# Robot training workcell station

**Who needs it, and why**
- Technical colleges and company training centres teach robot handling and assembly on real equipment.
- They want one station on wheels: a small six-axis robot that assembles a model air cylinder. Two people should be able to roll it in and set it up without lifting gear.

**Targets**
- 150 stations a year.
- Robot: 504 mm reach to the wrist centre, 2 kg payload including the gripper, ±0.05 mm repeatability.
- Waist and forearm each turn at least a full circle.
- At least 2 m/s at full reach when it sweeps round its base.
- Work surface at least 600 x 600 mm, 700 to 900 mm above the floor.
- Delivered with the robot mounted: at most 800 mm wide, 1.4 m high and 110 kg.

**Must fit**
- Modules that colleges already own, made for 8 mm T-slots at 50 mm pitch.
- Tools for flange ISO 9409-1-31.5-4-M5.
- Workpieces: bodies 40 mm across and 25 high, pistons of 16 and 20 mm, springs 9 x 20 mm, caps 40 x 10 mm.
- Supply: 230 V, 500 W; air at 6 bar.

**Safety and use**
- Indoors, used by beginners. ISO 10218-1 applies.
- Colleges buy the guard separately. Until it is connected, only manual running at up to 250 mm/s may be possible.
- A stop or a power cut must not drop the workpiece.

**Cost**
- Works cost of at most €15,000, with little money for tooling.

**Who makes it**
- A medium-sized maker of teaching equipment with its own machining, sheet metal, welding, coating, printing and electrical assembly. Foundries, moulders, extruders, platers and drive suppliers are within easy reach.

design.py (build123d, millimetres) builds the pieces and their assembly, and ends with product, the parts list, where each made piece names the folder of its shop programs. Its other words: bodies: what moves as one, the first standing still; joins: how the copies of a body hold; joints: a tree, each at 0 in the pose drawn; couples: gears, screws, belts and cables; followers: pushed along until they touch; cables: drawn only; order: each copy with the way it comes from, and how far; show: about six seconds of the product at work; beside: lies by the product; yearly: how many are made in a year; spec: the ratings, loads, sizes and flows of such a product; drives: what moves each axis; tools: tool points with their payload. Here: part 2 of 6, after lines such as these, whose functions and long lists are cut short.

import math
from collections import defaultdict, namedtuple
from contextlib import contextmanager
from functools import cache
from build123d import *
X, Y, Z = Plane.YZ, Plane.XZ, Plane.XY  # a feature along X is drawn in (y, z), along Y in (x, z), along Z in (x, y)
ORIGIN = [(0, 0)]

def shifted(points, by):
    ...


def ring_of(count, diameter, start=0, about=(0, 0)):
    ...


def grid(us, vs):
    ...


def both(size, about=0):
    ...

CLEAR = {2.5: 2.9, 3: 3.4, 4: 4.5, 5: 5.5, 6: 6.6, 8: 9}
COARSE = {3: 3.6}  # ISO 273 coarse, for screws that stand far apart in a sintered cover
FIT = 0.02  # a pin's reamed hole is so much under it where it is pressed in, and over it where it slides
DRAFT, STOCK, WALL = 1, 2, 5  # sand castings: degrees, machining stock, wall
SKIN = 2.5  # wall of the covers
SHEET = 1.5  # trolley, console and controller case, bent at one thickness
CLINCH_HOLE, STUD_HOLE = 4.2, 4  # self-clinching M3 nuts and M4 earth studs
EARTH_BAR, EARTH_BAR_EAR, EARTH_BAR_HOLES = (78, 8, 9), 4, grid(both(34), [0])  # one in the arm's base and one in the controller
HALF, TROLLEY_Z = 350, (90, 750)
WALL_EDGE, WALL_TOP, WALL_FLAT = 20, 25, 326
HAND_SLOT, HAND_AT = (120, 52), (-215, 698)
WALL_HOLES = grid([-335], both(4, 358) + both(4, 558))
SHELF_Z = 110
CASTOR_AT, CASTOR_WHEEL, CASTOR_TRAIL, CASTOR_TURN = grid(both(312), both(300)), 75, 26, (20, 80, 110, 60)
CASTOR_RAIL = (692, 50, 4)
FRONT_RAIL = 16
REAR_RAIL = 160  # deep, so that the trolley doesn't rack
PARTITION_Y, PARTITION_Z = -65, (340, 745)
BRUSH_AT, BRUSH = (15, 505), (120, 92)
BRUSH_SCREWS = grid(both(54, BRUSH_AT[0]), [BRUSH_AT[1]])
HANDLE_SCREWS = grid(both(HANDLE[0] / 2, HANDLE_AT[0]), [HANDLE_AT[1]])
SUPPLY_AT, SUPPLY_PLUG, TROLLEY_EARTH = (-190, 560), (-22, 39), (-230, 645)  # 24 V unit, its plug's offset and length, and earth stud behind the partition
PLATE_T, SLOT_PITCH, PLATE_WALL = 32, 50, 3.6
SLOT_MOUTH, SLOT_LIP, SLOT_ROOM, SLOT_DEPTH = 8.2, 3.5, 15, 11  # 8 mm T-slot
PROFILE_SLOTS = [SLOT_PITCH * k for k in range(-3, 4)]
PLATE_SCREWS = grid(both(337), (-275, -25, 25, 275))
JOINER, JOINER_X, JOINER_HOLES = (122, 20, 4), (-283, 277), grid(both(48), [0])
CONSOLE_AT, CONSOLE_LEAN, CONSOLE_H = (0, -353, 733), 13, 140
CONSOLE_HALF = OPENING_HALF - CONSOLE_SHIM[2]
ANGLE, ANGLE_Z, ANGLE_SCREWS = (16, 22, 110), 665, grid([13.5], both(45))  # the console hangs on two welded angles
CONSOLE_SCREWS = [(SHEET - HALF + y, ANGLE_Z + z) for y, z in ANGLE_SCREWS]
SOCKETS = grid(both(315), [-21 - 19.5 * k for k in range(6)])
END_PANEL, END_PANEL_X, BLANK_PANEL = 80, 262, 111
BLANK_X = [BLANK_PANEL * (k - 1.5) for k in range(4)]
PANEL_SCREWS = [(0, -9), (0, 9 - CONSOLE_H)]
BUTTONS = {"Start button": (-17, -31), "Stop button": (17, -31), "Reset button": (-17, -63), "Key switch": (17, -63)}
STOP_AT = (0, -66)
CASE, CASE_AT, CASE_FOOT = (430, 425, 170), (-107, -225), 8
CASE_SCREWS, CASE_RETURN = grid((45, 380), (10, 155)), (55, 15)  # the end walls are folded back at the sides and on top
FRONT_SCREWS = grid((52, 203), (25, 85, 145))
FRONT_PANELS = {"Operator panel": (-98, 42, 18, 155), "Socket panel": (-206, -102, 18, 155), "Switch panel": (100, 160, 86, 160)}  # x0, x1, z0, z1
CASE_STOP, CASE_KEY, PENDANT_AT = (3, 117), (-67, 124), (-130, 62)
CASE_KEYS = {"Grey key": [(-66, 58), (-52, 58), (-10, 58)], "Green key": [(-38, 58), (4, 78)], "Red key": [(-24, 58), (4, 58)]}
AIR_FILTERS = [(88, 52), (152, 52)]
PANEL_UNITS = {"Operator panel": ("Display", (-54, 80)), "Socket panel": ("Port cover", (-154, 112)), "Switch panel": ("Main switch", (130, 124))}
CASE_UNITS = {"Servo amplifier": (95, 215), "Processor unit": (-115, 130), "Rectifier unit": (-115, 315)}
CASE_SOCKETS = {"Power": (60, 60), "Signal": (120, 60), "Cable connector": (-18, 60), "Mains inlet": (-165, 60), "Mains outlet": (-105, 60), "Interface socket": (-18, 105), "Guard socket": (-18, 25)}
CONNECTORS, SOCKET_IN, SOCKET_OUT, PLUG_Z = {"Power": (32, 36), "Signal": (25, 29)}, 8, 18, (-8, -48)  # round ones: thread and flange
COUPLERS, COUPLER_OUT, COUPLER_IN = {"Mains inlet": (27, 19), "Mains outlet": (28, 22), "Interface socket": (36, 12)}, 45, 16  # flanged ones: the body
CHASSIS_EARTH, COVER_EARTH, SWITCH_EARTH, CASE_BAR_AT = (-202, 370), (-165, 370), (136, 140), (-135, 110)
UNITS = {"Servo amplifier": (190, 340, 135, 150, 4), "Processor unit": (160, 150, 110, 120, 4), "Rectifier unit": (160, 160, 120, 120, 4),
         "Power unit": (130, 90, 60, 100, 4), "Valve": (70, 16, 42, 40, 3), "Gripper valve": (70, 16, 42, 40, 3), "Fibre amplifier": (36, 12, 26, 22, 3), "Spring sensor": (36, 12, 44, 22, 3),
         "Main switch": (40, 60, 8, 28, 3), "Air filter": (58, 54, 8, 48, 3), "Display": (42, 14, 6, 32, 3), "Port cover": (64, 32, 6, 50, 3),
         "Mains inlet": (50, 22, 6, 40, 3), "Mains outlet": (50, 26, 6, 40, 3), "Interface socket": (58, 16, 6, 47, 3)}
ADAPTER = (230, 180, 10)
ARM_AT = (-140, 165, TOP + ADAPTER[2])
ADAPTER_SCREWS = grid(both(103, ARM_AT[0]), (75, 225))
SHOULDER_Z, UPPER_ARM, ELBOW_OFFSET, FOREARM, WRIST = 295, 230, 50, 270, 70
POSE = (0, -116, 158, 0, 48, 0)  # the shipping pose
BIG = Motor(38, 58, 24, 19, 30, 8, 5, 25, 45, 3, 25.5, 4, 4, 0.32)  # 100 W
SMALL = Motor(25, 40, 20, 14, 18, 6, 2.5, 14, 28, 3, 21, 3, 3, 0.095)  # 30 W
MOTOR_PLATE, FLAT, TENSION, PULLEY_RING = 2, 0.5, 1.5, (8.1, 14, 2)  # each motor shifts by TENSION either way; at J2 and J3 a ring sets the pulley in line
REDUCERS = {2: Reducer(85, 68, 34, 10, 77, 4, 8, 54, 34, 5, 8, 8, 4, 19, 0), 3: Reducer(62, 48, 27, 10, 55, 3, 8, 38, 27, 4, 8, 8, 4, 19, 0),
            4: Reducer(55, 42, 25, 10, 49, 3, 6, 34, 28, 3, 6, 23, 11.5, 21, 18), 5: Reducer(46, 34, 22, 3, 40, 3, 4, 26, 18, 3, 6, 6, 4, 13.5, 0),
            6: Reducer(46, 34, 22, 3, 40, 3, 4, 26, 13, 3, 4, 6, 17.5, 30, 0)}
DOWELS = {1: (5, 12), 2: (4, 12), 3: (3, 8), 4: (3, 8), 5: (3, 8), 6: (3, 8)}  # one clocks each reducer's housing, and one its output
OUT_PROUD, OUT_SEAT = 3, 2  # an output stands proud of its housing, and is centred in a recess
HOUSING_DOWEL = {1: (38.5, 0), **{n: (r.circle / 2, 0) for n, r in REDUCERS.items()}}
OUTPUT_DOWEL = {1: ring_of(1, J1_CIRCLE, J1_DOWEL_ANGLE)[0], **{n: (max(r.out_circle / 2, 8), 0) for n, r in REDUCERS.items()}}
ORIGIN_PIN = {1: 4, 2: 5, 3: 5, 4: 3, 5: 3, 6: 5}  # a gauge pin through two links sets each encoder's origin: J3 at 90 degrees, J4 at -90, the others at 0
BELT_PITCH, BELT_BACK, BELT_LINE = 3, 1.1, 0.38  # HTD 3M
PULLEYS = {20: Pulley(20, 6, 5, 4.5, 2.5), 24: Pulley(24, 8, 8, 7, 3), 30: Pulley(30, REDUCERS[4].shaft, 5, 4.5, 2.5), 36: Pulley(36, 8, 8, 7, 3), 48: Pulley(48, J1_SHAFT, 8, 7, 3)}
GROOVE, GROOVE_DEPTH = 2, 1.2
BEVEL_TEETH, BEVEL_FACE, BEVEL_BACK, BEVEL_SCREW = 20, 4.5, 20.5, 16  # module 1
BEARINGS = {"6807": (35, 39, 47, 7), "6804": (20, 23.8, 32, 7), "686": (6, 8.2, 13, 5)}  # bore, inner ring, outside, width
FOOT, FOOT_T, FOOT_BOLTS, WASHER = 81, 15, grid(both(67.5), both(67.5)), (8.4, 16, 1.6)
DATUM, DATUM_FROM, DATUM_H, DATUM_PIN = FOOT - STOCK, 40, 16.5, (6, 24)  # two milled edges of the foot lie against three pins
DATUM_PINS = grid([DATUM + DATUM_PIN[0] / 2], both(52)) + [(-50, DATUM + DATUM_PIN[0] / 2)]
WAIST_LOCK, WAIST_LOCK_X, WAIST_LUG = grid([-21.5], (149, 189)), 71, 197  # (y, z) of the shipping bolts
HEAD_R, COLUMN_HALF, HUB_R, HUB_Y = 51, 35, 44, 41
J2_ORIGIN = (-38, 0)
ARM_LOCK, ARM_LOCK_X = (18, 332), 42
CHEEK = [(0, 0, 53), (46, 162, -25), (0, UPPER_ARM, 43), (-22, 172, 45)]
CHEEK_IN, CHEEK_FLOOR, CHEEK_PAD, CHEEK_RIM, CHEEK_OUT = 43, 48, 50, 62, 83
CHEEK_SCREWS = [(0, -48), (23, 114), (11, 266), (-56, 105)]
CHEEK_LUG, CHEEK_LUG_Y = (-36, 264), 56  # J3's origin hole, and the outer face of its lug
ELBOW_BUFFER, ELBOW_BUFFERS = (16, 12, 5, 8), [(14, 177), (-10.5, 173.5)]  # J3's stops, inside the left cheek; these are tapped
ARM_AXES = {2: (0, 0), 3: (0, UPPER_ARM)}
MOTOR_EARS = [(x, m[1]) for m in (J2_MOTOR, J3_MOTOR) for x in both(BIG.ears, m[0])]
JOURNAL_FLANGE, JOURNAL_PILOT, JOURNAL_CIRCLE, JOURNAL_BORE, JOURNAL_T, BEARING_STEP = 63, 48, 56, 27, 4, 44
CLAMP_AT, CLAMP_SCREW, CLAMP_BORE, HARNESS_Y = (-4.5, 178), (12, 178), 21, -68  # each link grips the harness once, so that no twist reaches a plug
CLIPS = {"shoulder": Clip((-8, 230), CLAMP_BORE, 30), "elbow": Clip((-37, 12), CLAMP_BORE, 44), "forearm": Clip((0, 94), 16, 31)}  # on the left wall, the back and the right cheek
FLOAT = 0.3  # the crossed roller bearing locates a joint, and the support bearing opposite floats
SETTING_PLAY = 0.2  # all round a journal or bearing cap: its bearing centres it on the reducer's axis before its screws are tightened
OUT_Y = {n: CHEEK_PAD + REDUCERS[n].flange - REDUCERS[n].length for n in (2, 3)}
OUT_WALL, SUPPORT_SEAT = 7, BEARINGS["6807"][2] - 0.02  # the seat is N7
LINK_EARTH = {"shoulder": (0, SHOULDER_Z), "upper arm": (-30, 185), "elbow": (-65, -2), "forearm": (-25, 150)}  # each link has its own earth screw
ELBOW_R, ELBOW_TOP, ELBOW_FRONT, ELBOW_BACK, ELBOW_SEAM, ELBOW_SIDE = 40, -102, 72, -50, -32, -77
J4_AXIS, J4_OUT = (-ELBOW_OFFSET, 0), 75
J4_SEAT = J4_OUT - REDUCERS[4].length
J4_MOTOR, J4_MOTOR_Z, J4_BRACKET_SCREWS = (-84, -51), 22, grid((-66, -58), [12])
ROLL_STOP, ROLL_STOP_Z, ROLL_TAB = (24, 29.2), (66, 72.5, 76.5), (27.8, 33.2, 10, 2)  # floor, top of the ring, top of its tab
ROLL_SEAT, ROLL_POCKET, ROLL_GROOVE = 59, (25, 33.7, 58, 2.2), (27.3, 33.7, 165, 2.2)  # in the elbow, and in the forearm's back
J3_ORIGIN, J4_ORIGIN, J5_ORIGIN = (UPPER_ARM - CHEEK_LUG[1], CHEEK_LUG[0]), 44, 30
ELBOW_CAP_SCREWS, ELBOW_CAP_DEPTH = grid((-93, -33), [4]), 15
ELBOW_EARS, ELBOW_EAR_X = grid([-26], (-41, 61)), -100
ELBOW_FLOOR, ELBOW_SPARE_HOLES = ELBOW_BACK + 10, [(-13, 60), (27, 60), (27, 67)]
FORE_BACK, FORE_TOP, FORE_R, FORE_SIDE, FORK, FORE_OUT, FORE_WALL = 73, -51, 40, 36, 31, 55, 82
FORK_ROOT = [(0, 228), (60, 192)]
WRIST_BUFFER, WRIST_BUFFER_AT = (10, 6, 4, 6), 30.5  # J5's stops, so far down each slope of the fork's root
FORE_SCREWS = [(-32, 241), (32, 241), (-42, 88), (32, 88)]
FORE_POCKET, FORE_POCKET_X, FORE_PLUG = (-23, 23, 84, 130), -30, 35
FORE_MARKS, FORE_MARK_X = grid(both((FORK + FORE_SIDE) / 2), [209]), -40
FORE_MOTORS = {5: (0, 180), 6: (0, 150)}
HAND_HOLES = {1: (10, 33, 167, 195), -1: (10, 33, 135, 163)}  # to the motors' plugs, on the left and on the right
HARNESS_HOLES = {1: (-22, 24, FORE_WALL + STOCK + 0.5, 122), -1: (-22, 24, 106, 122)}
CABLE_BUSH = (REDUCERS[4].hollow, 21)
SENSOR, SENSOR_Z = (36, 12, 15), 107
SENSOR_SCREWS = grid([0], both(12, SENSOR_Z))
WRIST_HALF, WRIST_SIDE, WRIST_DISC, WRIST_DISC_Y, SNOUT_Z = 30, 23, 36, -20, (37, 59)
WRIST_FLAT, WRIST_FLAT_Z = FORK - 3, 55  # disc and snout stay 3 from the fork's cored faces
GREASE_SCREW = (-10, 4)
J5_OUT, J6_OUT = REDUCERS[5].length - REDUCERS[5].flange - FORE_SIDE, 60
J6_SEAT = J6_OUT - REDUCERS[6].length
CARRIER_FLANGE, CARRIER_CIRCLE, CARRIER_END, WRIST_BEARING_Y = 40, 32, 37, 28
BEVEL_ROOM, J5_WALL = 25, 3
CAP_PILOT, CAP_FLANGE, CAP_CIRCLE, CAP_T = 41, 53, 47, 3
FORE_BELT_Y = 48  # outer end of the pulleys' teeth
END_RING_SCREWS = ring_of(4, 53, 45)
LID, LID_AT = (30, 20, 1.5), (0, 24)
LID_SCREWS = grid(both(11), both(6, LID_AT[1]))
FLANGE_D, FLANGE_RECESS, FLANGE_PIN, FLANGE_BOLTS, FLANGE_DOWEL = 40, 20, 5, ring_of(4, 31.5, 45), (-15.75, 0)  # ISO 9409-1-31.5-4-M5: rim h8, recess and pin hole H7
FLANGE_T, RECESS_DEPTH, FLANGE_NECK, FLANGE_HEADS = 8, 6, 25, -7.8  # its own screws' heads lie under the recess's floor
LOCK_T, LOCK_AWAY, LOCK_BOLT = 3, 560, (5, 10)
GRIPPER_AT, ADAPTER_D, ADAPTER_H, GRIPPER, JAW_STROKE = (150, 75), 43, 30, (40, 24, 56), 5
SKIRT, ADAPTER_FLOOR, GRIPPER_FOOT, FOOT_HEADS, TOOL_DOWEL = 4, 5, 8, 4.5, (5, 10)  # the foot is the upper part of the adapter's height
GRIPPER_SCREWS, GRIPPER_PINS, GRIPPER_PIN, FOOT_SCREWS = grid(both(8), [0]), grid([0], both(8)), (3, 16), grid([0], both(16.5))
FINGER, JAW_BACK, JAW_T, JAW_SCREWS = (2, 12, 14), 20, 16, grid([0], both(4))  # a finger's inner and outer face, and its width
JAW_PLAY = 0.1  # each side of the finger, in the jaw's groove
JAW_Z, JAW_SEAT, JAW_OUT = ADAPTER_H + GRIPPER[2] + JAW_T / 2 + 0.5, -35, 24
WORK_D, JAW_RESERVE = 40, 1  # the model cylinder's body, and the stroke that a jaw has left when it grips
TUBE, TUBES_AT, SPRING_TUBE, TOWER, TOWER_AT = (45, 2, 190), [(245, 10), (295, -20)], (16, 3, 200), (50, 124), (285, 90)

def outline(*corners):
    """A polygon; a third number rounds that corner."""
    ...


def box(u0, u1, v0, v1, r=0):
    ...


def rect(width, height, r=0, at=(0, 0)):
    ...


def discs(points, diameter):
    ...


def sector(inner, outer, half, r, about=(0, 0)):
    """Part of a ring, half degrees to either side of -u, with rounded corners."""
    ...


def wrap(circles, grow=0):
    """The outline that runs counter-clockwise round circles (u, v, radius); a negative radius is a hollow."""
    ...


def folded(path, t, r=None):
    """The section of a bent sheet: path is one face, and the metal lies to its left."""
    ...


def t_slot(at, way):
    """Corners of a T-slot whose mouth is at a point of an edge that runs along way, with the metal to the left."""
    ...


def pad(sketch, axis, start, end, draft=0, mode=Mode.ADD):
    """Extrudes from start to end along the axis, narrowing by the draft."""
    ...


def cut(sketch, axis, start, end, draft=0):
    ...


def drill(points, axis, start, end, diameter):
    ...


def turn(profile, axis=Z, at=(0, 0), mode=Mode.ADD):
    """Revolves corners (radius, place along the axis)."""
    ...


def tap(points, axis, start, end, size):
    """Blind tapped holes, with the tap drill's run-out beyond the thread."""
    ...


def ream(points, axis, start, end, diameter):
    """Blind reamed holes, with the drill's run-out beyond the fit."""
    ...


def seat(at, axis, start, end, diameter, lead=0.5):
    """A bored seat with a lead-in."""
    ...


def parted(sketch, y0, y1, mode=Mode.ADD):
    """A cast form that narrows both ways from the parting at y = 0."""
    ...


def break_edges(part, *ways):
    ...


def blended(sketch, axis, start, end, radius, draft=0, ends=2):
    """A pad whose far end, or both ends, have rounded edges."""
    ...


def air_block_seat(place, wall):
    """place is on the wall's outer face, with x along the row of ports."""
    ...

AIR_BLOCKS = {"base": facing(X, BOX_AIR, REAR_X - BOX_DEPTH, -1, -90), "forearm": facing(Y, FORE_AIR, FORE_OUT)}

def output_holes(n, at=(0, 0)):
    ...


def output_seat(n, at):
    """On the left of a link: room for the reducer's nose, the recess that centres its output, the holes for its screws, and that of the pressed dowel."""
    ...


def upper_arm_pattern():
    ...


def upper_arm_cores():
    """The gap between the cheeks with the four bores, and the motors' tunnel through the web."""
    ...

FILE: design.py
@cache
def make_upper_arm():
    with BuildPart() as part:
        add(upper_arm_pattern())
        add(list(upper_arm_cores()), mode=Mode.SUBTRACT)
        pad(box(-100, 100, -100, 300), Y, -CHEEK_RIM, CHEEK_RIM, mode=Mode.INTERSECT)
        cut([rect(10.2, 16.2, 3, p) for p in MOTOR_EARS], Y, CHEEK_PAD, CHEEK_PAD + STOCK)
        tap(MOTOR_EARS, Y, CHEEK_PAD, CHEEK_IN - 2, 4)
        for n, at in ARM_AXES.items():
            r = REDUCERS[n]
            drill([at], Y, CHEEK_PAD, CHEEK_PAD + STOCK, r.body - 0.9)
            seat(at, Y, CHEEK_PAD, CHEEK_IN, r.nose)
            drill(ring_of(r.count, r.circle, 180 / r.count, at), Y, CHEEK_PAD, CHEEK_IN, r.screw)
            drill(shifted([HOUSING_DOWEL[n]], at), Y, CHEEK_PAD, CHEEK_IN, DOWELS[n][0] + FIT)
            drill([at], Y, -CHEEK_PAD, -CHEEK_PAD - STOCK, JOURNAL_FLANGE - 0.9)
            seat(at, Y, -CHEEK_PAD, -CHEEK_IN, JOURNAL_PILOT)
            drill(ring_of(4, JOURNAL_CIRCLE, 45, at), Y, -CHEEK_PAD, -CHEEK_IN, 3)
        for s in both(1):
            tap(CHEEK_SCREWS, Y, s * CHEEK_RIM, s * (CHEEK_RIM - 9), 3)
        drill([CLAMP_SCREW], Y, -CHEEK_FLOOR, -CHEEK_IN, 3)
        drill([LINK_EARTH["upper arm"]], Y, -CHEEK_FLOOR, -CHEEK_IN, 4)
        drill([J2_ORIGIN], Y, -CHEEK_FLOOR, -CHEEK_IN, ORIGIN_PIN[2] + FIT)
        drill([CHEEK_LUG], Y, CHEEK_LUG_Y, CHEEK_IN, ORIGIN_PIN[3] + FIT)
        drill(ELBOW_BUFFERS, Y, CHEEK_FLOOR, CHEEK_IN, CLEAR[ELBOW_BUFFER[2]])
    return part.part


def side_cover(sketch_at, seam, outside, radius, wall, screws, head, hole=CLEAR[3]):
    """A shallow cover with a rounded edge, and a post for each screw; head is where the screws bear."""
    way = math.copysign(1, outside - seam)
    shell = blended(sketch_at(0), Y, seam, outside, radius, ends=1)
    add(shell)
    add(blended(sketch_at(-wall), Y, seam, outside - way * wall, radius - wall, ends=1), mode=Mode.SUBTRACT)
    pad(discs(screws, 8.6), Y, seam, outside - way * radius)
    pad(discs(screws, 8.6), Y, outside - way * radius, outside - way * wall / 2)
    add(shell, mode=Mode.INTERSECT)
    drill(screws, Y, seam, outside, hole)
    drill(screws, Y, head, outside, 6.2)


CHEEK_HEAD = CHEEK_RIM + 13  # where the M3 x 20 cover screws bear


@cache
def make_arm_cover_left():
    with BuildPart() as part:
        side_cover(lambda grow: wrap(CHEEK, grow), CHEEK_RIM, CHEEK_OUT, 5, SKIN, CHEEK_SCREWS, CHEEK_HEAD, COARSE[3])
    return part.part


@cache
def make_arm_cover_right():
    with BuildPart() as part:
        add(mirror(make_arm_cover_left(), Plane.XZ, mode=Mode.PRIVATE))
    return part.part


@cache
def make_journal():
    """Hollow pin opposite the reducer at J2 and J3: it enters the support bearing and leads the harness through."""
    bore, seat_r, pilot = JOURNAL_BORE / 2, BEARINGS["6807"][0] / 2, JOURNAL_PILOT / 2 - SETTING_PLAY
    step, tip = HUB_Y - CHEEK_PAD + FLOAT, HUB_Y - CHEEK_PAD - BEARINGS["6807"][3]
    with BuildPart() as part:
        turn([(bore + 1, JOURNAL_T), (JOURNAL_FLANGE / 2, JOURNAL_T), (JOURNAL_FLANGE / 2, 0), (pilot, 0), (pilot, step + 2.2), (pilot - 0.5, step + 1.7), (seat_r + 1.5, step + 1.7), (seat_r + 1.5, step),
              (seat_r, step), (seat_r, tip + 0.5), (seat_r - 0.5, tip), (bore + 1, tip), (bore, tip + 1), (bore, JOURNAL_T - 1)])
        drill(ring_of(4, JOURNAL_CIRCLE, 45), Z, 0, JOURNAL_T, CLEAR[3])
    return part.part


def motor_holes(motor, at=(0, 0), spin=0):
    return ring_of(2, motor.circle, 45 + spin, at)


def motor_plate(motor):
    """Slots in the ears let the motor shift to tension its belt."""
    side, ear, slot = motor.side / 2 + 0.5, motor.ears + motor.ear_screw + 1, CLEAR[motor.ear_screw]
    with BuildPart() as part:
        pad(outline((-side, -side, 3), (side, -side, 3), (ear, -7, 3), (ear, 7, 3), (side, side, 3), (-side, side, 3), (-ear, 7, 3), (-ear, -7, 3)), Z, 0, MOTOR_PLATE)
        drill(ORIGIN, Z, 0, MOTOR_PLATE, motor.pilot + 0.3)
        drill(motor_holes(motor), Z, 0, MOTOR_PLATE, CLEAR[motor.screw])
        cut([rect(slot, slot + 2 * TENSION, slot / 2, (x, 0)) for x in both(motor.ears)], Z, 0, MOTOR_PLATE)
    return part.part


@cache
def make_large_motor_plate():
    return motor_plate(BIG)


@cache
def make_small_motor_plate():
    return motor_plate(SMALL)


def tip_radius(teeth):
    return teeth * BELT_PITCH / math.tau - BELT_LINE


def hub_radius(teeth):
    return round(tip_radius(teeth) + 1.5)


def pulley(teeth):
    """The hub is the belt's flange; the two pulleys of a belt face opposite ways."""
    p, tip, hub = PULLEYS[teeth], tip_radius(teeth), hub_radius(teeth)
    bore, top = p.bore / 2 + 0.005, p.hub + p.face
    with BuildPart() as part:
        turn([(bore + 0.3, 0), (hub - 0.3, 0), (hub, 0.3), (hub, p.hub), (tip, p.hub), (tip, top), (bore, top), (bore, 0.3)])
        groove = rect(2 * GROOVE, GROOVE, GROOVE / 2, (tip - GROOVE_DEPTH + GROOVE, 0))
        cut([Rot(0, 0, 360 * k / teeth) * groove for k in range(teeth)], Z, p.hub, top)
        drill([(0, p.hub / 2)], X, 0, hub, p.screw)
    return part.part


@cache
def make_pulley_20():
    return pulley(20)


@cache
def make_pulley_24():
    return pulley(24)


@cache
def make_pulley_30():
    return pulley(30)


@cache
def make_pulley_36():
    return pulley(36)


@cache
def make_pulley_48():
    return pulley(48)


# ================================================================== arm: elbow
def elbow_section(back, front):
    r = 5
    return wrap([(0, 0, ELBOW_R), (21, 66, -28), (-12.5, front - r, r), (ELBOW_TOP + r, front - r, r), (ELBOW_TOP + r, back + r, r), (-24, back + r, r)])


@cache
def elbow_pattern():
    with BuildPart() as form:
        add(blended(elbow_section(ELBOW_BACK - STOCK - 1, ELBOW_FRONT + STOCK + 1), Y, 0, HUB_Y, 3, DRAFT, 1))
        pad(elbow_section(ELBOW_BACK - STOCK - 1, ELBOW_FRONT + STOCK + 1), Y, 0, ELBOW_SEAM - STOCK, DRAFT)
        pad(discs(ORIGIN, 2 * ELBOW_R - 4), Y, ELBOW_SEAM, -HUB_Y - STOCK, 3)
        pad(box(-62, -38, 58, ELBOW_FRONT - 2, 3), Y, HUB_Y - 3, HUB_Y + 7, 5)  # lug on the left side
        cut(discs(ORIGIN, REDUCERS[3].out + 3 * STOCK), Y, HUB_Y, OUT_Y[3] + OUT_SEAT + STOCK, 10)
    return form.part


@cache
def elbow_core():
    with BuildPart() as core:
        room = wrap([(0, 0, ELBOW_R - WALL - 1), (-30, J4_SEAT - 15, 6), (ELBOW_TOP + 12, J4_SEAT - 15, 6), (ELBOW_TOP + 12, ELBOW_FLOOR + 6, 6), (-26, ELBOW_FLOOR + 6, 6)])
        add(blended(room, Y, ELBOW_SEAM + WALL + 1, HUB_Y - WALL, 3))
        cut(box(-33, 60, -60, 60), Y, HUB_Y, OUT_Y[3] - OUT_WALL - STOCK, 12)
        pad(discs(ORIGIN, BEARING_STEP - 2 * STOCK), Y, 0, -HUB_Y - 25)
        pad(outline((-95, -34, 4), (-72, -34, 4), (-72, 19, 3), (-46, 19, 4), (-46, 40, 4), (-95, 40, 4)), Y, -20, ELBOW_SEAM - 25)
        pad(box(-85, -44, -20, 28, 8), Z, -35, ELBOW_BACK - 25)
        pad(discs([J4_AXIS], 36), Z, 30, ELBOW_FRONT + 25)
        pad(discs([J4_AXIS], REDUCERS[4].body - 2 * STOCK), Z, J4_SEAT + STOCK, ELBOW_FRONT + 25)
    return core.part


@cache
def make_elbow():
    r = REDUCERS[4]
    with BuildPart() as part:
        add(elbow_pattern())
        add(elbow_core(), mode=Mode.SUBTRACT)
        pad(box(-110, 50, -HUB_Y, 60), Z, ELBOW_BACK, ELBOW_FRONT, mode=Mode.INTERSECT)
        cut(box(-110, -ELBOW_R - 2, -60, 80), Y, ELBOW_SEAM, ELBOW_SEAM - 5)
        output_seat(3, (0, 0))
        seat(J4_AXIS, Z, ROLL_STOP_Z[0], J4_SEAT, r.body)
        tap(ring_of(r.count, r.circle, 180 / r.count, J4_AXIS), Z, J4_SEAT, J4_SEAT - 8, r.screw)
        ream(shifted([HOUSING_DOWEL[4]], J4_AXIS), Z, J4_SEAT, J4_SEAT - 5, DOWELS[4][0] + FIT)
        drill([J4_AXIS], Z, ELBOW_FRONT, ROLL_STOP_Z[0], ROLL_SEAT)
        cut(sector(*ROLL_POCKET, J4_AXIS), Z, ELBOW_FRONT, ROLL_STOP_Z[0])
        drill([J3_ORIGIN], Y, HUB_Y, HUB_Y - WALL - 3, ORIGIN_PIN[3] + FIT)
        drill([(J4_AXIS[0], J4_ORIGIN)], Z, ELBOW_FRONT, J4_SEAT, ORIGIN_PIN[4] + FIT)
        drill([LINK_EARTH["elbow"]], Y, ELBOW_SEAM, ELBOW_SEAM + WALL + 2, 4)
        drill(J4_BRACKET_SCREWS, Y, ELBOW_SEAM, ELBOW_SEAM + WALL + 2, 3)
        drill(ELBOW_CAP_SCREWS, Z, ELBOW_BACK, ELBOW_BACK + 16, 3)
        drill([CLIPS["elbow"].at], Z, ELBOW_BACK, ELBOW_FLOOR, CLEAR[3])
        tap(ELBOW_SPARE_HOLES, X, ELBOW_TOP, ELBOW_TOP + 6, 3)
        cut([box(-45, y + 5, z - 5, z + 5, 5) for y, z in ELBOW_EARS], X, ELBOW_EAR_X, ELBOW_TOP - 1)
        tap(ELBOW_EARS, X, ELBOW_EAR_X, ELBOW_EAR_X + 7, 3)
    return part.part


@cache
def make_roll_stop_ring():
    (inner, outer), (floor, top, tab_top) = ROLL_STOP, ROLL_STOP_Z
    with BuildPart() as part:
        turn([(inner, floor), (outer, floor), (outer, top), (inner, top)])
        pad(sector(*ROLL_TAB), Z, floor, tab_top)
    return part.part


def elbow_cover_section(grow):
    return wrap([(-53, ELBOW_FRONT - 4, 3), (ELBOW_TOP + 3.5, ELBOW_FRONT - 4, 3), (ELBOW_TOP + 3.5, -58, 3), (-73.5, -58, 3), (-60.4, -43, -10), (-53, 8, 3)], grow)


@cache
def make_elbow_side_cover():
    """Over the J4 motor; its underside follows the upper arm's cheek."""
    plan = lambda g: outline((ELBOW_SEAM + 1, -70), (ELBOW_SIDE - g, -70), (ELBOW_SIDE - g, 57 + g, 3), (-47, ELBOW_FRONT + 1.1 * g), (ELBOW_SEAM + 1, ELBOW_FRONT + 8))
    with BuildPart() as part:
        add(blended(elbow_cover_section(0), Y, ELBOW_SEAM, ELBOW_SIDE, 2, ends=1))
        pad(plan(0), X, -110, -40, mode=Mode.INTERSECT)
        with BuildPart(mode=Mode.SUBTRACT):
            pad(elbow_cover_section(-2), Y, ELBOW_SEAM, ELBOW_SIDE + 2)
            pad(plan(-2), X, -110, -40, mode=Mode.INTERSECT)
        pad([box(-38, y + 4.6, z - 4.6, z + 4.6, 4.6) for y, z in ELBOW_EARS], X, ELBOW_EAR_X, ELBOW_TOP)
        drill(ELBOW_EARS, X, ELBOW_EAR_X, ELBOW_TOP, CLEAR[3])
    return part.part


@cache
def make_elbow_back_cover():
    section = lambda g: box(ELBOW_TOP + 1.5 - g, -25 + g, ELBOW_SEAM + 0.5 - g, HUB_Y - 1 + g, 12 + g)
    back = ELBOW_BACK - ELBOW_CAP_DEPTH
    with BuildPart() as part:
        shell = blended(section(0), Z, ELBOW_BACK, back, 11, ends=1)
        add(shell)
        add(blended(section(-SKIN), Z, ELBOW_BACK, back + SKIN, 11 - SKIN, ends=1), mode=Mode.SUBTRACT)
        pad(discs(ELBOW_CAP_SCREWS, 11), Z, ELBOW_BACK, back)
        add(shell, mode=Mode.INTERSECT)
        drill(ELBOW_CAP_SCREWS, Z, ELBOW_BACK, back, CLEAR[3])
        drill(ELBOW_CAP_SCREWS, Z, ELBOW_BACK - 9, back, 6.2)
    return part.part


@cache
def make_roll_motor_bracket():
    """The motor slides along the J4 belt in three slots."""
    top, line = J4_MOTOR_Z + MOTOR_PLATE, math.degrees(math.atan2(J4_AXIS[1] - J4_MOTOR[1], J4_AXIS[0] - J4_MOTOR[0]))
    slot = lambda at, width: Pos(at) * Rot(0, 0, line) * rect(width + 2 * TENSION, width, width / 2)
    with BuildPart() as part:
        pad(folded([(ELBOW_SEAM, 6), (ELBOW_SEAM, top), (-67, top)], MOTOR_PLATE, 1.5), X, -99, -53)
        cut([slot(J4_MOTOR, SMALL.pilot + 0.3)] + [slot(p, CLEAR[3]) for p in motor_holes(SMALL, J4_MOTOR, 90)], Z, J4_MOTOR_Z, top)
        drill(J4_BRACKET_SCREWS, Y, ELBOW_SEAM, ELBOW_SEAM - MOTOR_PLATE, CLEAR[3])
    return part.part


# ================================================================== arm: forearm
def forearm_section(grow, back=FORE_BACK):
    r = 9
    return wrap([(0, FOREARM, FORE_R), (FORE_TOP + r, back + r, r), (FORE_R - r, back + r, r)], grow)


@cache
def forearm_pattern():
    with BuildPart() as form:
        parted(forearm_section(0.6, FORE_BACK - STOCK - 1), -FORE_SIDE - STOCK, FORE_SIDE + STOCK)
    return form.part


@cache
def forearm_cores():
    """The hollow with the fork's gap, and the pocket on top."""
    (_, root), (wide, low) = FORK_ROOT
    y0, y1, z0, z1 = FORE_POCKET
    with BuildPart() as core:
        add(blended(outline((FORE_R - WALL, FORE_WALL + STOCK, 4), (FORE_R - WALL, 200, 4), (0, root - 7, 10), (-39, 198, 4), (FORE_TOP + WALL + 1, FORE_WALL + STOCK, 4)), Y, -FORK, FORK, 3))
        cut(box(y0 - WALL - 4, y1 + WALL + 4, z0 - 10, z1 + WALL), X, FORE_POCKET_X + WALL, -60)
        pad(outline((0, root, 20), (wide, low), (wide, 330, 15), (-wide, 330, 15), (-wide, low)), Y, -FORK, FORK)
        pad(discs(ORIGIN, FORE_PLUG), Z, 200, 240)
        pad(box(-14.5, 14.5, 135, 195, 3), Y, -FORE_SIDE - 20, FORE_SIDE + 20)
        for s in both(1):
            pad([box(*HAND_HOLES[s], 3), box(*HARNESS_HOLES[s], 6)], Y, 0, s * (FORE_SIDE + 20))
        pad(discs([(0, FOREARM)], REDUCERS[5].nose - 2 * STOCK), Y, 0, -FORE_SIDE - STOCK)
        pad(discs([(0, FOREARM)], CAP_PILOT - 2 * STOCK), Y, 0, FORE_SIDE + STOCK)
    return core.part, blended(box(*FORE_POCKET, 5), X, -75, FORE_POCKET_X, 3, ends=1)


ROOT_SLOPE = math.degrees(math.atan2(FORK_ROOT[0][1] - FORK_ROOT[1][1], FORK_ROOT[1][0]))
WRIST_BUFFERS = [Pos(0, 0, FORK_ROOT[0][1]) * Rot(0, s * ROOT_SLOPE, 0) * Pos(s * WRIST_BUFFER_AT, 0, 0) for s in both(1)]


@cache
def make_forearm():
    wrist, r4, r5 = (0, FOREARM), REDUCERS[4], REDUCERS[5]
    with BuildPart() as part:
        add(forearm_pattern())
        add(list(forearm_cores()), mode=Mode.SUBTRACT)
        pad(box(-60, 60, FORE_BACK, 320), Y, -FORE_SIDE, FORE_SIDE, mode=Mode.INTERSECT)
        cut(box(-21, 23, FORE_WALL, FORE_WALL + 16, 7), Y, FORE_SIDE, -17)  # seat of the roll output's screws
        seat((0, 0), Z, FORE_BACK, J4_OUT, r4.out)
        drill(ORIGIN, Z, J4_OUT, FORE_WALL, CABLE_BUSH[1])
        drill(output_holes(4), Z, J4_OUT, FORE_WALL, CLEAR[r4.out_screw])
        drill([OUTPUT_DOWEL[4]], Z, J4_OUT, FORE_WALL, DOWELS[4][0] - FIT)
        cut(sector(*ROLL_GROOVE), Z, FORE_BACK, ROLL_STOP_Z[2] + 0.5)
        ream([(-J4_ORIGIN, 0)], Z, FORE_BACK, FORE_BACK + 5, ORIGIN_PIN[4] + FIT)
        seat(wrist, Y, -FORE_SIDE, -FORK, r5.nose)
        drill(ring_of(r5.count, r5.circle, 45, wrist), Y, -FORE_SIDE, -FORK, r5.screw)
        drill(shifted([HOUSING_DOWEL[5]], wrist), Y, -FORE_SIDE, -FORK, DOWELS[5][0] + FIT)
        drill([(J5_ORIGIN, FOREARM)], Y, -FORE_SIDE, -FORK, ORIGIN_PIN[5] + FIT)
        drill([LINK_EARTH["forearm"]], Y, -FORE_SIDE, -FORK, 4)
        drill([CLIPS["forearm"].at], Y, -FORE_SIDE, -FORK, CLEAR[3])
        drill(FORE_MARKS, X, FORE_TOP, FORE_MARK_X, 2)
        for place in WRIST_BUFFERS:
            drill(ORIGIN, Plane(place), 0, -8, WRIST_BUFFER[2])
        seat(wrist, Y, FORE_SIDE, FORK, CAP_PILOT)
        drill(ring_of(4, CAP_CIRCLE, 45, wrist), Y, FORE_SIDE, FORK, 3)
        for s, n in ((-1, 5), (1, 6)):
            drill(grid(both(SMALL.ears), [FORE_MOTORS[n][1]]), Y, s * FORE_SIDE, s * FORK, 3)
            drill(FORE_SCREWS[:2], Y, s * FORE_SIDE, s * FORK, 3)
            tap(FORE_SCREWS[2:], Y, s * FORE_SIDE, s * (FORE_SIDE - 7), 3)
        drill(SENSOR_SCREWS, X, FORE_POCKET_X, FORE_POCKET_X + WALL, 3)
        drill([(0, SENSOR_Z)], X, FORE_POCKET_X, FORE_POCKET_X + WALL, 7)
    return part.part


FORE_HEAD = FORK + 20  # where the M3 x 20 cover screws bear


@cache
def make_forearm_cover_right():
    with BuildPart() as part:
        side_cover(forearm_section, -FORE_SIDE, -FORE_OUT, 7, 2, FORE_SCREWS, -FORE_HEAD)
    return part.part


@cache
def make_forearm_cover_left():
    with BuildPart() as part:
        add(mirror(make_forearm_cover_right(), Plane.XZ, mode=Mode.PRIVATE))
        air_block_seat(AIR_BLOCKS["forearm"], 2)
    return part.part


# ================================================================== arm: wrist and flange
@cache
def make_wrist_housing():
    r5, r6, (neck, end) = REDUCERS[5], REDUCERS[6], SNOUT_Z
    with BuildPart() as part:
        pad(outline((-WRIST_HALF, neck), (-WRIST_HALF, -WRIST_HALF, WRIST_HALF), (WRIST_HALF, -WRIST_HALF, WRIST_HALF), (WRIST_HALF, neck)), Y, WRIST_DISC_Y, WRIST_SIDE)
        pad(wrap([(0, 0, WRIST_DISC), (WRIST_HALF - 0.1, neck - 0.1, 0.1), (0.1 - WRIST_HALF, neck - 0.1, 0.1)]), Y, -WRIST_FLAT, WRIST_DISC_Y)
        pad(discs(ORIGIN, 2 * WRIST_HALF - 1), Z, neck, end)
        for s in both(1):
            cut(box(-WRIST_HALF, WRIST_HALF, neck, WRIST_FLAT_Z), Y, s * WRIST_FLAT, s * WRIST_HALF)
        drill(ORIGIN, Y, -WRIST_FLAT, J5_OUT - OUT_SEAT, r5.nose + 3)
        seat((0, 0), Y, J5_OUT - OUT_SEAT, J5_OUT, r5.out)
        drill(output_holes(5), Y, J5_OUT, J5_OUT + J5_WALL, CLEAR[3])
        drill([OUTPUT_DOWEL[5]], Y, J5_OUT, J5_OUT + J5_WALL, DOWELS[5][0] - FIT)
        ream([(J5_ORIGIN, 0)], Y, -WRIST_FLAT, 4.5 - WRIST_FLAT, ORIGIN_PIN[5] + FIT)
        seat((0, 0), Y, WRIST_SIDE, BEVEL_BACK, CARRIER_FLANGE)
        drill(ORIGIN, Y, BEVEL_BACK, J5_OUT + J5_WALL, BEVEL_ROOM)
        tap(ring_of(4, CARRIER_CIRCLE, 45), Y, BEVEL_BACK, BEVEL_BACK - 6.5, 3)
        seat((0, 0), Z, end, J6_SEAT, r6.body)
        drill(ORIGIN, Z, J6_SEAT, 0, 23)
        tap(ring_of(r6.count, r6.circle, 45), Z, J6_SEAT, J6_SEAT - 6.5, 3)
        ream([HOUSING_DOWEL[6]], Z, J6_SEAT, J6_SEAT - 5, DOWELS[6][0] + FIT)
        tap(END_RING_SCREWS, Z, end, end - 7, 3)
        drill([LID_AT], X, -WRIST_HALF, 0, 10)  # grease port of the bevel pair
        tap(LID_SCREWS, X, -WRIST_HALF, 6 - WRIST_HALF, 2.5)
        tap([GREASE_SCREW], X, -WRIST_HALF, 7 - WRIST_HALF, 3)
    return part.part


@cache
def make_wrist_lid():
    with BuildPart() as part:
        pad(rect(*LID[:2], 2, LID_AT), X, -WRIST_HALF, -WRIST_HALF - LID[2])
        drill(LID_SCREWS, X, -WRIST_HALF, -WRIST_HALF - LID[2], CLEAR[2.5])
    return part.part


@cache
def make_end_ring():
    """Its notch takes J6's gauge pin, through the flange's dowel hole."""
    notch = ORIGIN_PIN[6] + 0.1
    with BuildPart() as part:
        pad(discs(ORIGIN, 2 * WRIST_HALF + 0.6), Z, 0, 1.5)
        drill(ORIGIN, Z, 0, 1.5, REDUCERS[6].out + 1)
        cut(box(FLANGE_DOWEL[0] - notch / 2 - 0.2, 0, *both(notch / 2), notch / 2), Z, 0, 1.5)
        drill(END_RING_SCREWS, Z, 0, 1.5, CLEAR[3])
    return part.part


@cache
def make_bevel_carrier():
    """Holds the bevel shaft's two bearings, and is the wrist's left journal."""
    outer, seat_r, width = BEARINGS["686"][2] / 2, BEARINGS["6804"][0] / 2, BEARINGS["686"][3]
    flange, y0, y1 = CARRIER_FLANGE / 2 - 0.01, BEVEL_BACK, CARRIER_END
    with BuildPart() as part:
        turn([(outer + 0.3, y0), (flange - 0.4, y0), (flange, y0 + 0.4), (flange, y0 + 3), (seat_r + 1.5, y0 + 3), (seat_r + 1.5, WRIST_BEARING_Y), (seat_r, WRIST_BEARING_Y), (seat_r, y1 - 0.5), (seat_r - 0.5, y1),
              (outer + 0.3, y1), (outer, y1 - 0.3), (outer, y1 - width), (outer - 1, y1 - width), (outer - 1, y0 + width), (outer, y0 + width), (outer, y0 + 0.3)])
        drill(ring_of(4, CARRIER_CIRCLE, 45), Z, y0, y0 + 3, CLEAR[3])
    return part.part

@cache
def make_bearing_cap():
    """In the left cheek, round the wrist's support bearing."""
    outer, pilot, y0 = BEARINGS["6804"][2] / 2, CAP_PILOT / 2 - SETTING_PLAY, WRIST_BEARING_Y
    step, top = y0 + BEARINGS["6804"][3] + FLOAT, FORE_SIDE + CAP_T
    with BuildPart() as part:
        turn([(outer + 0.4, y0), (pilot - 0.5, y0), (pilot, y0 + 0.5), (pilot, FORE_SIDE), (CAP_FLANGE / 2, FORE_SIDE), (CAP_FLANGE / 2, top), (outer - 2, top), (outer - 2, step), (outer, step), (outer, y0 + 0.4)])
        drill(ring_of(4, CAP_CIRCLE, 45), Z, FORE_SIDE, top, CLEAR[3])
    return part.part


BEVEL_SEATS = [(8, CARRIER_END), (FORE_BELT_Y - PULLEYS[20].face, FORE_BELT_Y + PULLEYS[20].hub)]


def bevel_shaft(seat_r):
    """Flats take the set screws of gear and pulley."""
    r, ((start, step), (collar, end)) = BEARINGS["686"][0] / 2, BEVEL_SEATS
    lead = seat_r - r + 0.3
    with BuildPart() as part:
        turn([(0, start), (r - 0.3, start), (seat_r, start + lead), (seat_r, step), (r + 1, step), (r + 1, collar), (seat_r, collar), (seat_r, end - lead), (r - 0.3, end), (0, end)])
        cut([box(-5, 5, start - 1, BEVEL_BACK - 1), box(-5, 5, FORE_BELT_Y - 1, end + 1)], X, r - FLAT, r + 1)
    return part.part


@cache
def make_bevel_shaft():
    return bevel_shaft(BEARINGS["686"][0] / 2)


@cache
def make_tool_flange():
    r, t, recess, neck = FLANGE_D / 2 - 0.01, WRIST - J6_OUT, FLANGE_RECESS / 2, FLANGE_NECK / 2
    with BuildPart() as part:
        turn([(0, -t - 2), (3.5, -t - 2), (3.99, -t - 1.5), (3.99, -t), (neck, -t), (neck, -FLANGE_T), (r - 0.5, -FLANGE_T), (r, 0.5 - FLANGE_T), (r, -0.5), (r - 0.5, 0),
              (recess + 0.3, 0), (recess, -0.3), (recess, -RECESS_DEPTH), (0, -RECESS_DEPTH)])
        drill(FLANGE_BOLTS, Z, 0, -FLANGE_T, 5)
        drill([FLANGE_DOWEL], Z, 0, -FLANGE_T, FLANGE_PIN)
        drill(output_holes(6), Z, -RECESS_DEPTH, -t, CLEAR[3])
        drill(output_holes(6), Z, -RECESS_DEPTH, FLANGE_HEADS, 6)
        drill([OUTPUT_DOWEL[6]], Z, -RECESS_DEPTH, -t, DOWELS[6][0] - FIT)
    return part.part


# The orange shipping plates are unbolted before the arm runs
WRIST_CENTRE = (Pos(0, 0, SHOULDER_Z) * Rot(0, POSE[1], 0) * Pos(0, 0, UPPER_ARM) * Rot(0, POSE[2], 0) * Pos(-ELBOW_OFFSET, 0, FOREARM)).position
LOCK_X, LOCK_Z = WRIST_CENTRE.X + WRIST, WRIST_CENTRE.Z
LOCK_BOLTS = {"arm lock": [(at, LOCK_X, "flange") for at in shifted(FLANGE_BOLTS, (0, LOCK_Z))] + [(ARM_LOCK, ARM_LOCK_X, "shoulder")],  # (y, z), the face's x, and the link that is tapped
              "waist lock": [(at, WAIST_LOCK_X, link) for at, link in zip(WAIST_LOCK, ("frame", "shoulder"))]}


@cache
def make_arm_shipping_plate():
    tail, top, (y, z) = ARM_LOCK_X, LOCK_Z + 24, ARM_LOCK
    with BuildPart() as part:
        pad(folded([(LOCK_X, top), (LOCK_X, LOCK_Z - 56), (tail, z + 13), (tail, z - 8)], LOCK_T), Y, -45, 30)
        pad(outline((-22, top, 21), (-22, LOCK_Z - 8, 2), (-42, LOCK_Z - 8, 3), (-42, LOCK_Z - 46, 3), (y - 9, LOCK_Z - 46, 2), (y - 9, z - 8, 7), (y + 9, z - 8, 7), (y + 9, top, 21)), X, 0, 50, mode=Mode.INTERSECT)
        for at, x, _ in LOCK_BOLTS["arm lock"]:
            drill([at], X, x, x + LOCK_T, CLEAR[LOCK_BOLT[0]])
    return part.part


@cache
def make_waist_shipping_plate():
    with BuildPart() as part:
        pad(outline((-48, 143, 3), (-14, 143, 3), (-14, 186, 3), (-16, 197, 5), (-48, 197, 8)), X, WAIST_LOCK_X, WAIST_LOCK_X + LOCK_T)
        drill(WAIST_LOCK, X, WAIST_LOCK_X, WAIST_LOCK_X + LOCK_T, CLEAR[LOCK_BOLT[0]])
    return part.part


# ================================================================== trolley
@cache
def folded_wall():
    inner, top = HALF - WALL_EDGE, TROLLEY_Z[1]
    with BuildPart() as part:
        pad(folded([(inner, -HALF), (HALF, -HALF), (HALF, HALF), (inner, HALF)], SHEET), Z, TROLLEY_Z[0], top - 2 * SHEET)
        pad(folded([(HALF, top - 10), (HALF, top), (HALF - WALL_TOP, top)], SHEET), Y, -WALL_FLAT, WALL_FLAT)
        cut(rect(*HAND_SLOT, HAND_SLOT[1] / 2, HAND_AT), X, HALF - SHEET, HALF)
        drill(WALL_HOLES, X, HALF - SHEET, HALF, 4)
        drill([p for p in PLATE_SCREWS if p[0] > 0], Z, top - SHEET, top, CLEAR[6])
    return part.part


@cache
def make_right_wall():
    with BuildPart() as part:
        add(folded_wall())
        break_edges(part, (0, 0, -1), (-1, 0, 0))
    return part.part


@cache
def make_console_angle():
    foot, leg, length = ANGLE
    with BuildPart() as part:
        pad(folded([(0, leg), (0, 0), (foot, 0)], SHEET), Z, -length / 2, length / 2)
        drill(ANGLE_SCREWS, X, 0, SHEET, CLINCH_HOLE)
    return part.part


@cache
def make_left_wall():
    with BuildPart() as part:
        add(mirror(make_right_wall(), Plane.YZ, mode=Mode.PRIVATE))
    return part.part


@cache
def make_hand_slot_trim():
    slot = lambda g: rect(HAND_SLOT[0] + 2 * g, HAND_SLOT[1] + 2 * g, HAND_SLOT[1] / 2 + g)
    with BuildPart() as part:
        add(blended(slot(5), Z, 0, 2.5, 1.2, ends=1))
        pad(slot(0), Z, 0, -SHEET - 0.2)
        pad(slot(0.5), Z, -SHEET - 0.2, -4.2, 20)  # bead behind the sheet
        for end in (2.5, -4.2):
            cut(slot(-2.2), Z, 0, end, -3)
    return part.part


@cache
def folded_shelf():
    low, wide = TROLLEY_Z[0], HALF - SHEET
    with BuildPart() as part:
        pad(folded([(HALF, low), (HALF, SHELF_Z), (-HALF, SHELF_Z), (-HALF, low)], SHEET), X, WALL_EDGE - HALF + 0.5, HALF - WALL_EDGE - 0.5)
        pad(folded([(wide, low), (wide, SHELF_Z), (-wide, SHELF_Z), (-wide, low)], SHEET), Y, -WALL_FLAT, WALL_FLAT)
    return part.part


@cache
def make_shelf():
    with BuildPart() as part:
        add(folded_shelf())
        break_edges(part, (0, 0, -1))
    return part.part


@cache
def make_castor_rail():
    """Under the shelf."""
    length, width, t = CASTOR_RAIL
    low, high = TROLLEY_Z[0], SHELF_Z - SHEET
    with BuildPart() as part:
        pad(folded([(-width / 2, high), (-width / 2, low), (width / 2, low), (width / 2, high)], t), X, -length / 2, length / 2)
        drill(grid(both(CASTOR_AT[-1][0]), [0]), Z, low, low + t, 11)
    return part.part


@cache
def make_partition():
    wide, y, (low, high) = HALF - SHEET, PARTITION_Y, PARTITION_Z
    with BuildPart() as part:
        pad(folded([(-wide, y + 20), (-wide, y), (wide, y), (wide, y + 20)], SHEET), Z, low + 2 * SHEET, high)
        pad(folded([(y, low + 10), (y, low), (y + 20, low)], SHEET), X, 3 * SHEET - wide, wide - 3 * SHEET)
        cut(rect(BRUSH[0] - 26, BRUSH[1] - 16, 4, BRUSH_AT), Y, y, y + SHEET)
        drill(BRUSH_SCREWS, Y, y, y + SHEET, CLEAR[3])
        drill(HANDLE_SCREWS, Y, y, y + SHEET, CLEAR[4])
        drill(grid(both(UNITS["Power unit"][3] / 2, SUPPLY_AT[0]), [SUPPLY_AT[1]]), Y, y, y + SHEET, CLEAR[4])
        drill([TROLLEY_EARTH], Y, y, y + SHEET, STUD_HOLE)
    return part.part


@cache
def make_front_rail():
    half, web, top = HALF - 3 * SHEET, SHEET - HALF, TROLLEY_Z[1]
    with BuildPart() as part:
        pad(folded([(web + WALL_EDGE, top), (web, top), (web, top - FRONT_RAIL)], SHEET), X, -half, half)
    return part.part


@cache
def make_rear_rail():
    half, web, top = HALF - 3 * SHEET, HALF - SHEET, TROLLEY_Z[1]
    with BuildPart() as part:
        pad(folded([(web - WALL_EDGE, top - REAR_RAIL), (web, top - REAR_RAIL), (web, top), (web - WALL_EDGE, top)], SHEET), X, -half, half)
    return part.part


# ================================================================== slotted plate
def plate_void(y, tight=0):
    """The hollow between two pairs of slots."""
    wide, neck, high = SLOT_PITCH / 2 - 6 + tight, SLOT_PITCH / 2 - SLOT_ROOM / 2 - PLATE_WALL + tight, PLATE_T / 2 - PLATE_WALL + tight
    right = [(neck, -high, 1.5), (neck, -7.5, 2), (wide + 2, -2, 2), (wide + 2, 2, 2), (neck, 7.5, 2), (neck, high, 1.5)]
    return outline(*[(y + u, v, r) for u, v, r in right], *[(y - u, -v, r) for u, v, r in right])


PLATE_VOIDS = [y + SLOT_PITCH / 2 for y in PROFILE_SLOTS[:-1]]


def plate_section():
    half, t = HALF / 2, PLATE_T / 2
    section = outline((-half, -t, 1), *[c for y in PROFILE_SLOTS for c in t_slot((y, -t), (1, 0))], (half, -t, 1), *t_slot((half, 0), (0, 1)),
                      (half, t, 1), *[c for y in PROFILE_SLOTS[::-1] for c in t_slot((y, t), (-1, 0))], (-half, t, 1), *t_slot((-half, 0), (0, -1)))
    return Face(section.outer_wire(), [plate_void(y).outer_wire() for y in PLATE_VOIDS])


@cache
def make_plate_profile():
    with BuildPart() as part:
        pad(plate_section(), X, -HALF, HALF)
    return part.part


@cache
def make_edge_cap():
    half, t = HALF / 2, PLATE_T / 2
    notch = lambda y, s: [(y - s * 10, -s * t), (y - s * 4, s * (11 - t), 1), (y + s * 4, s * (11 - t), 1), (y + s * 10, -s * t)]
    with BuildPart() as part:
        pad(outline((-half, -t), *[c for y in PROFILE_SLOTS for c in notch(y, 1)], (half, -t), (half, t), *[c for y in PROFILE_SLOTS[::-1] for c in notch(y, -1)], (-half, t)), Z, 0, 2.5)
        pad([plate_void(y) for y in PLATE_VOIDS], Z, 0, -3)  # hollow plugs
        pad([plate_void(y, 0.4) for y in PLATE_VOIDS], Z, -3, -8, 7)  # each ends in a barb ring, 0.4 tight
        cut([plate_void(y, -2) for y in PLATE_VOIDS], Z, 0, -8, -1)
    return part.part


@cache
def make_joining_bar():
    with BuildPart() as part:
        pad(rect(*JOINER[:2], 6), Z, 0, JOINER[2])
        drill(JOINER_HOLES, Z, 0, JOINER[2], CLEAR[6])
    return part.part


@cache
def make_adapter_plate():
    with BuildPart() as part:
        pad(rect(*ADAPTER[:2], 4, (0, -10)), Z, -ADAPTER[2], 0)
        drill(FOOT_BOLTS, Z, -ADAPTER[2], 0, 8)
        drill([(y, -x) for x, y in DATUM_PINS], Z, -ADAPTER[2], 0, DATUM_PIN[0] - FIT)
        drill([(x - ARM_AT[0], y - ARM_AT[1]) for x, y in ADAPTER_SCREWS], Z, -ADAPTER[2], 0, CLEAR[6])
    return part.part


# ================================================================== console: z is out of its face, y up along it
CONSOLE = Pos(CONSOLE_AT) * Rot(90 - CONSOLE_LEAN, 0, 0)
CONSOLE_EARS = [tuple((CONSOLE.inverse() * Pos(0, y, z)).position)[1:] for y, z in CONSOLE_SCREWS]
PANEL_X = [-END_PANEL_X, *BLANK_X, END_PANEL_X]


@cache
def folded_console():
    half, h = CONSOLE_HALF, CONSOLE_H
    with BuildPart() as part:
        pad(folded([(half, -60), (half, 0), (-half, 0), (-half, -60)], SHEET), Y, 2 * SHEET - h, -2 * SHEET)
        pad(outline((0, 1), (-h, 1), (-h, -58), (0, -26)), X, -half, half, mode=Mode.INTERSECT)
        pad(folded([(0, -20), (0, 0), (-h, 0), (-h, -36)], SHEET), X, 3 * SHEET - half, half - 3 * SHEET)
        cut([box(*both((BLANK_PANEL if x in BLANK_X else END_PANEL) / 2 - 6, x), 17 - h, -17, 4) for x in PANEL_X], Z, 0, -SHEET)
        drill(SOCKETS, Z, 0, -SHEET, 12.3)
        drill([(x, y) for x in PANEL_X for _, y in PANEL_SCREWS], Z, 0, -SHEET, CLINCH_HOLE)
        drill(CONSOLE_EARS, X, -half, half, CLEAR[3])
    return part.part


@cache
def make_console():
    with BuildPart() as part:
        add(folded_console())
        break_edges(part, (0, 0, -1))
    return part.part


def console_panel(width, holes=(), diameter=0):
    with BuildPart() as part:
        pad(box(-width / 2 + 0.25, width / 2 - 0.25, 2 - CONSOLE_H, -2, 1), Z, 0, SHEET)
        drill(PANEL_SCREWS, Z, 0, SHEET, CLEAR[3])
        if holes:
            drill(holes, Z, 0, SHEET, diameter)
    return part.part


@cache
def make_button_panel():
    return console_panel(END_PANEL, list(BUTTONS.values()), 16.3)


@cache
def make_blank_panel():
    return console_panel(BLANK_PANEL)


@cache
def make_stop_panel():
    return console_panel(END_PANEL, [STOP_AT], 22.3)


# ================================================================== controller case: y = 0 is its front, z = 0 its underside
def panel_screws(name):
    x0, x1, z0, z1 = FRONT_PANELS[name]
    return grid((x0 + 5, x1 - 5), (z0 + 5, z1 - 5))


def unit_holes(name, at):
    return grid(both(UNITS[name][3] / 2, at[0]), [at[1]])


@cache
def make_case_chassis():
    half, depth, high, (side, lip) = CASE[0] / 2 - SHEET, CASE[1], CASE[2] - SHEET, CASE_RETURN
    with BuildPart() as part:
        pad(folded([(lip, high), (0, high), (0, 0), (depth, 0), (depth, high), (depth - lip, high)], SHEET), X, 3 * SHEET - half, half - 3 * SHEET)
        pad([folded([(-half, side), (-half, 0), (half, 0), (half, side)], SHEET), folded([(half, depth - side), (half, depth), (-half, depth), (-half, depth - side)], SHEET)], Z, 20, high - 3 * SHEET)
        pad(folded([(-half, 18), (-half, 0), (half, 0), (half, 18)], SHEET), Y, 3 * SHEET, depth - 3 * SHEET)
        drill(CASE_SCREWS, X, -half, half, CLINCH_HOLE)
        for name, (x0, x1, z0, z1) in FRONT_PANELS.items():
            cut(box(x0 + 10, x1 - 10, z0 + 10, z1 - 10, 3), Y, 0, SHEET)
            drill(panel_screws(name), Y, 0, SHEET, CLINCH_HOLE)
        drill(FRONT_SCREWS, Y, 0, SHEET, CLINCH_HOLE)
        drill([p for at in AIR_FILTERS for p in unit_holes("Air filter", at)], Y, 0, SHEET, CLEAR[3])
        cut([rect(UNITS["Air filter"][3] - 10, UNITS["Air filter"][1] - 10, 2, at) for at in AIR_FILTERS], Y, 0, SHEET)
        for name in ("Cable connector", "Guard socket"):
            drill([CASE_SOCKETS[name]], Y, depth, depth - SHEET, DEVICES[name][0] + 0.3)
        drill(shifted(EARTH_BAR_HOLES, CASE_BAR_AT), Y, depth, depth - SHEET, STUD_HOLE)
        for kind, (size, _) in CONNECTORS.items():
            drill([CASE_SOCKETS[kind]], Y, depth, depth - SHEET, size + 0.3)
        for name, (width, height) in COUPLERS.items():
            cut(rect(width + 0.5, height + 0.5, 2, CASE_SOCKETS[name]), Y, depth, depth - SHEET)
            drill(unit_holes(name, CASE_SOCKETS[name]), Y, depth, depth - SHEET, CLEAR[3])
        cut([rect(5, 50, 2.5, (x, 125)) for x in range(40, 180, 12)], Y, depth, depth - SHEET)  # air outlet
        drill([p for name, at in CASE_UNITS.items() for p in unit_holes(name, at)], Z, 0, SHEET, CLEAR[4])
        drill([CHASSIS_EARTH], Z, 0, SHEET, STUD_HOLE)
    return part.part


@cache
def folded_cover():
    half = CASE[0] / 2
    with BuildPart() as part:
        pad(folded([(half, 0), (half, CASE[2]), (-half, CASE[2]), (-half, 0)], SHEET), Y, 0, CASE[1])
        drill(CASE_SCREWS, X, -half, half, CLEAR[3])
        drill([COVER_EARTH], Z, CASE[2], CASE[2] - SHEET, STUD_HOLE)
    return part.part


@cache
def make_case_cover():
    with BuildPart() as part:
        add(folded_cover())
        break_edges(part, (0, -1, 0), (0, 1, 0))
    return part.part


def front_panel(name, holes):
    unit, at = PANEL_UNITS[name]
    with BuildPart() as part:
        pad(box(*FRONT_PANELS[name], 2), Y, 0, -SHEET)
        drill(panel_screws(name) + unit_holes(unit, at), Y, 0, -SHEET, CLEAR[3])
        cut(rect(UNITS[unit][3] - 10, 8, 2, at), Y, 0, -SHEET)
        for diameter, points in holes.items():
            drill(points, Y, 0, -SHEET, diameter)
    return part.part


@cache
def make_operator_panel():
    return front_panel("Operator panel", {22.3: [CASE_STOP], 16.3: [CASE_KEY], 7.2: [p for keys in CASE_KEYS.values() for p in keys]})


@cache
def make_socket_panel():
    return front_panel("Socket panel", {22.3: [PENDANT_AT]})


@cache
def make_switch_panel():
    return front_panel("Switch panel", {STUD_HOLE: [SWITCH_EARTH]})


# ================================================================== gripper
ADAPTER_TOP, ADAPTER_NOTCHES = ADAPTER_H - GRIPPER_FOOT, [Rot(0, 0, a) * box(10.75, 30, -5, 5, 5) for a in range(45, 360, 90)]


@cache
def make_gripper_adapter():
    """Mates with the ISO 9409-1-31.5-4-M5 tool flange: its skirt is centred on the 40 h8 rim, and a dowel clocks it. It is bolted on first, with the gripper off."""
    r, rim_r = ADAPTER_D / 2, FLANGE_D / 2 + 0.01
    with BuildPart() as part:
        turn([(0, 0), (rim_r, 0), (rim_r, 0.4 - SKIRT), (rim_r + 0.4, -SKIRT), (r, -SKIRT), (r, ADAPTER_TOP), (0, ADAPTER_TOP)])
        cut(ADAPTER_NOTCHES, Z, ADAPTER_TOP, ADAPTER_FLOOR)
        drill(FLANGE_BOLTS, Z, 0, ADAPTER_FLOOR, CLEAR[5])
        ream([FLANGE_DOWEL], Z, 0, TOOL_DOWEL[1] - SKIRT + 1, TOOL_DOWEL[0] - FIT)
        tap(FOOT_SCREWS, Z, ADAPTER_TOP, ADAPTER_TOP - 10, 4)
        ream(GRIPPER_PINS, Z, ADAPTER_TOP, ADAPTER_TOP - 5, GRIPPER_PIN[0] + FIT)
    return part.part


@cache
def make_gripper_foot():
    """Stays on the gripper. Two pins locate it both ways, and the driver reaches its two screws along the gripper's sides."""
    with BuildPart() as part:
        pad(discs(ORIGIN, ADAPTER_D), Z, ADAPTER_TOP, ADAPTER_H)
        cut(ADAPTER_NOTCHES, Z, ADAPTER_TOP, ADAPTER_H)
        drill(GRIPPER_SCREWS + FOOT_SCREWS, Z, ADAPTER_TOP, ADAPTER_H, CLEAR[4])
        drill(GRIPPER_SCREWS, Z, ADAPTER_TOP, ADAPTER_TOP + FOOT_HEADS, 7.5)
        drill(FOOT_SCREWS, Z, ADAPTER_H, ADAPTER_H - FOOT_HEADS, 7.5)
        drill(GRIPPER_PINS, Z, ADAPTER_TOP, ADAPTER_H, GRIPPER_PIN[0] - FIT)
    return part.part


@cache
def make_jaw():
    """One seat for bodies and caps, and one at the tip that closes to 7 on piston rods and springs. A groove keys it to the gripper's finger."""
    inner, half = FINGER[1] - 3, JAW_T / 2
    with BuildPart() as part:
        pad(outline((inner, 10), (inner, -51.5), (1.5, -57.5), (1.5, -72), (9, -72, 2), (JAW_OUT, -44, 10), (JAW_OUT, -28, 10), (JAW_BACK, -10, 10), (JAW_BACK, 10, 2)), Z, -half, half)
        cut([discs([(-JAW_RESERVE, JAW_SEAT)], WORK_D)[0], discs([(-1.5, -65)], 10)[0]], Z, -half, half)
        cut(box(inner, FINGER[1], *both(FINGER[2] / 2 + JAW_PLAY)), Z, -half, half)
        drill(JAW_SCREWS, X, FINGER[1], JAW_BACK, CLEAR[4])
        drill([(JAW_SEAT, 0)], X, inner, JAW_OUT, 4)  # for the colour sensor's fibre
    return part.part


def tube(diameter, wall, length):
    with BuildPart() as part:
        turn([(diameter / 2 - wall, 0), (diameter / 2, 0), (diameter / 2, length), (diameter / 2 - wall, length)])
    return part.part


TUBE_SLOT = rect(7, 130, 3.5, (0, 105))


@cache
def make_storage_tube():
    with BuildPart() as part:
        add(tube(*TUBE))
        cut(TUBE_SLOT, Y, 0, -TUBE[0])
    return part.part


@cache
def make_spring_tube():
    return tube(*SPRING_TUBE)
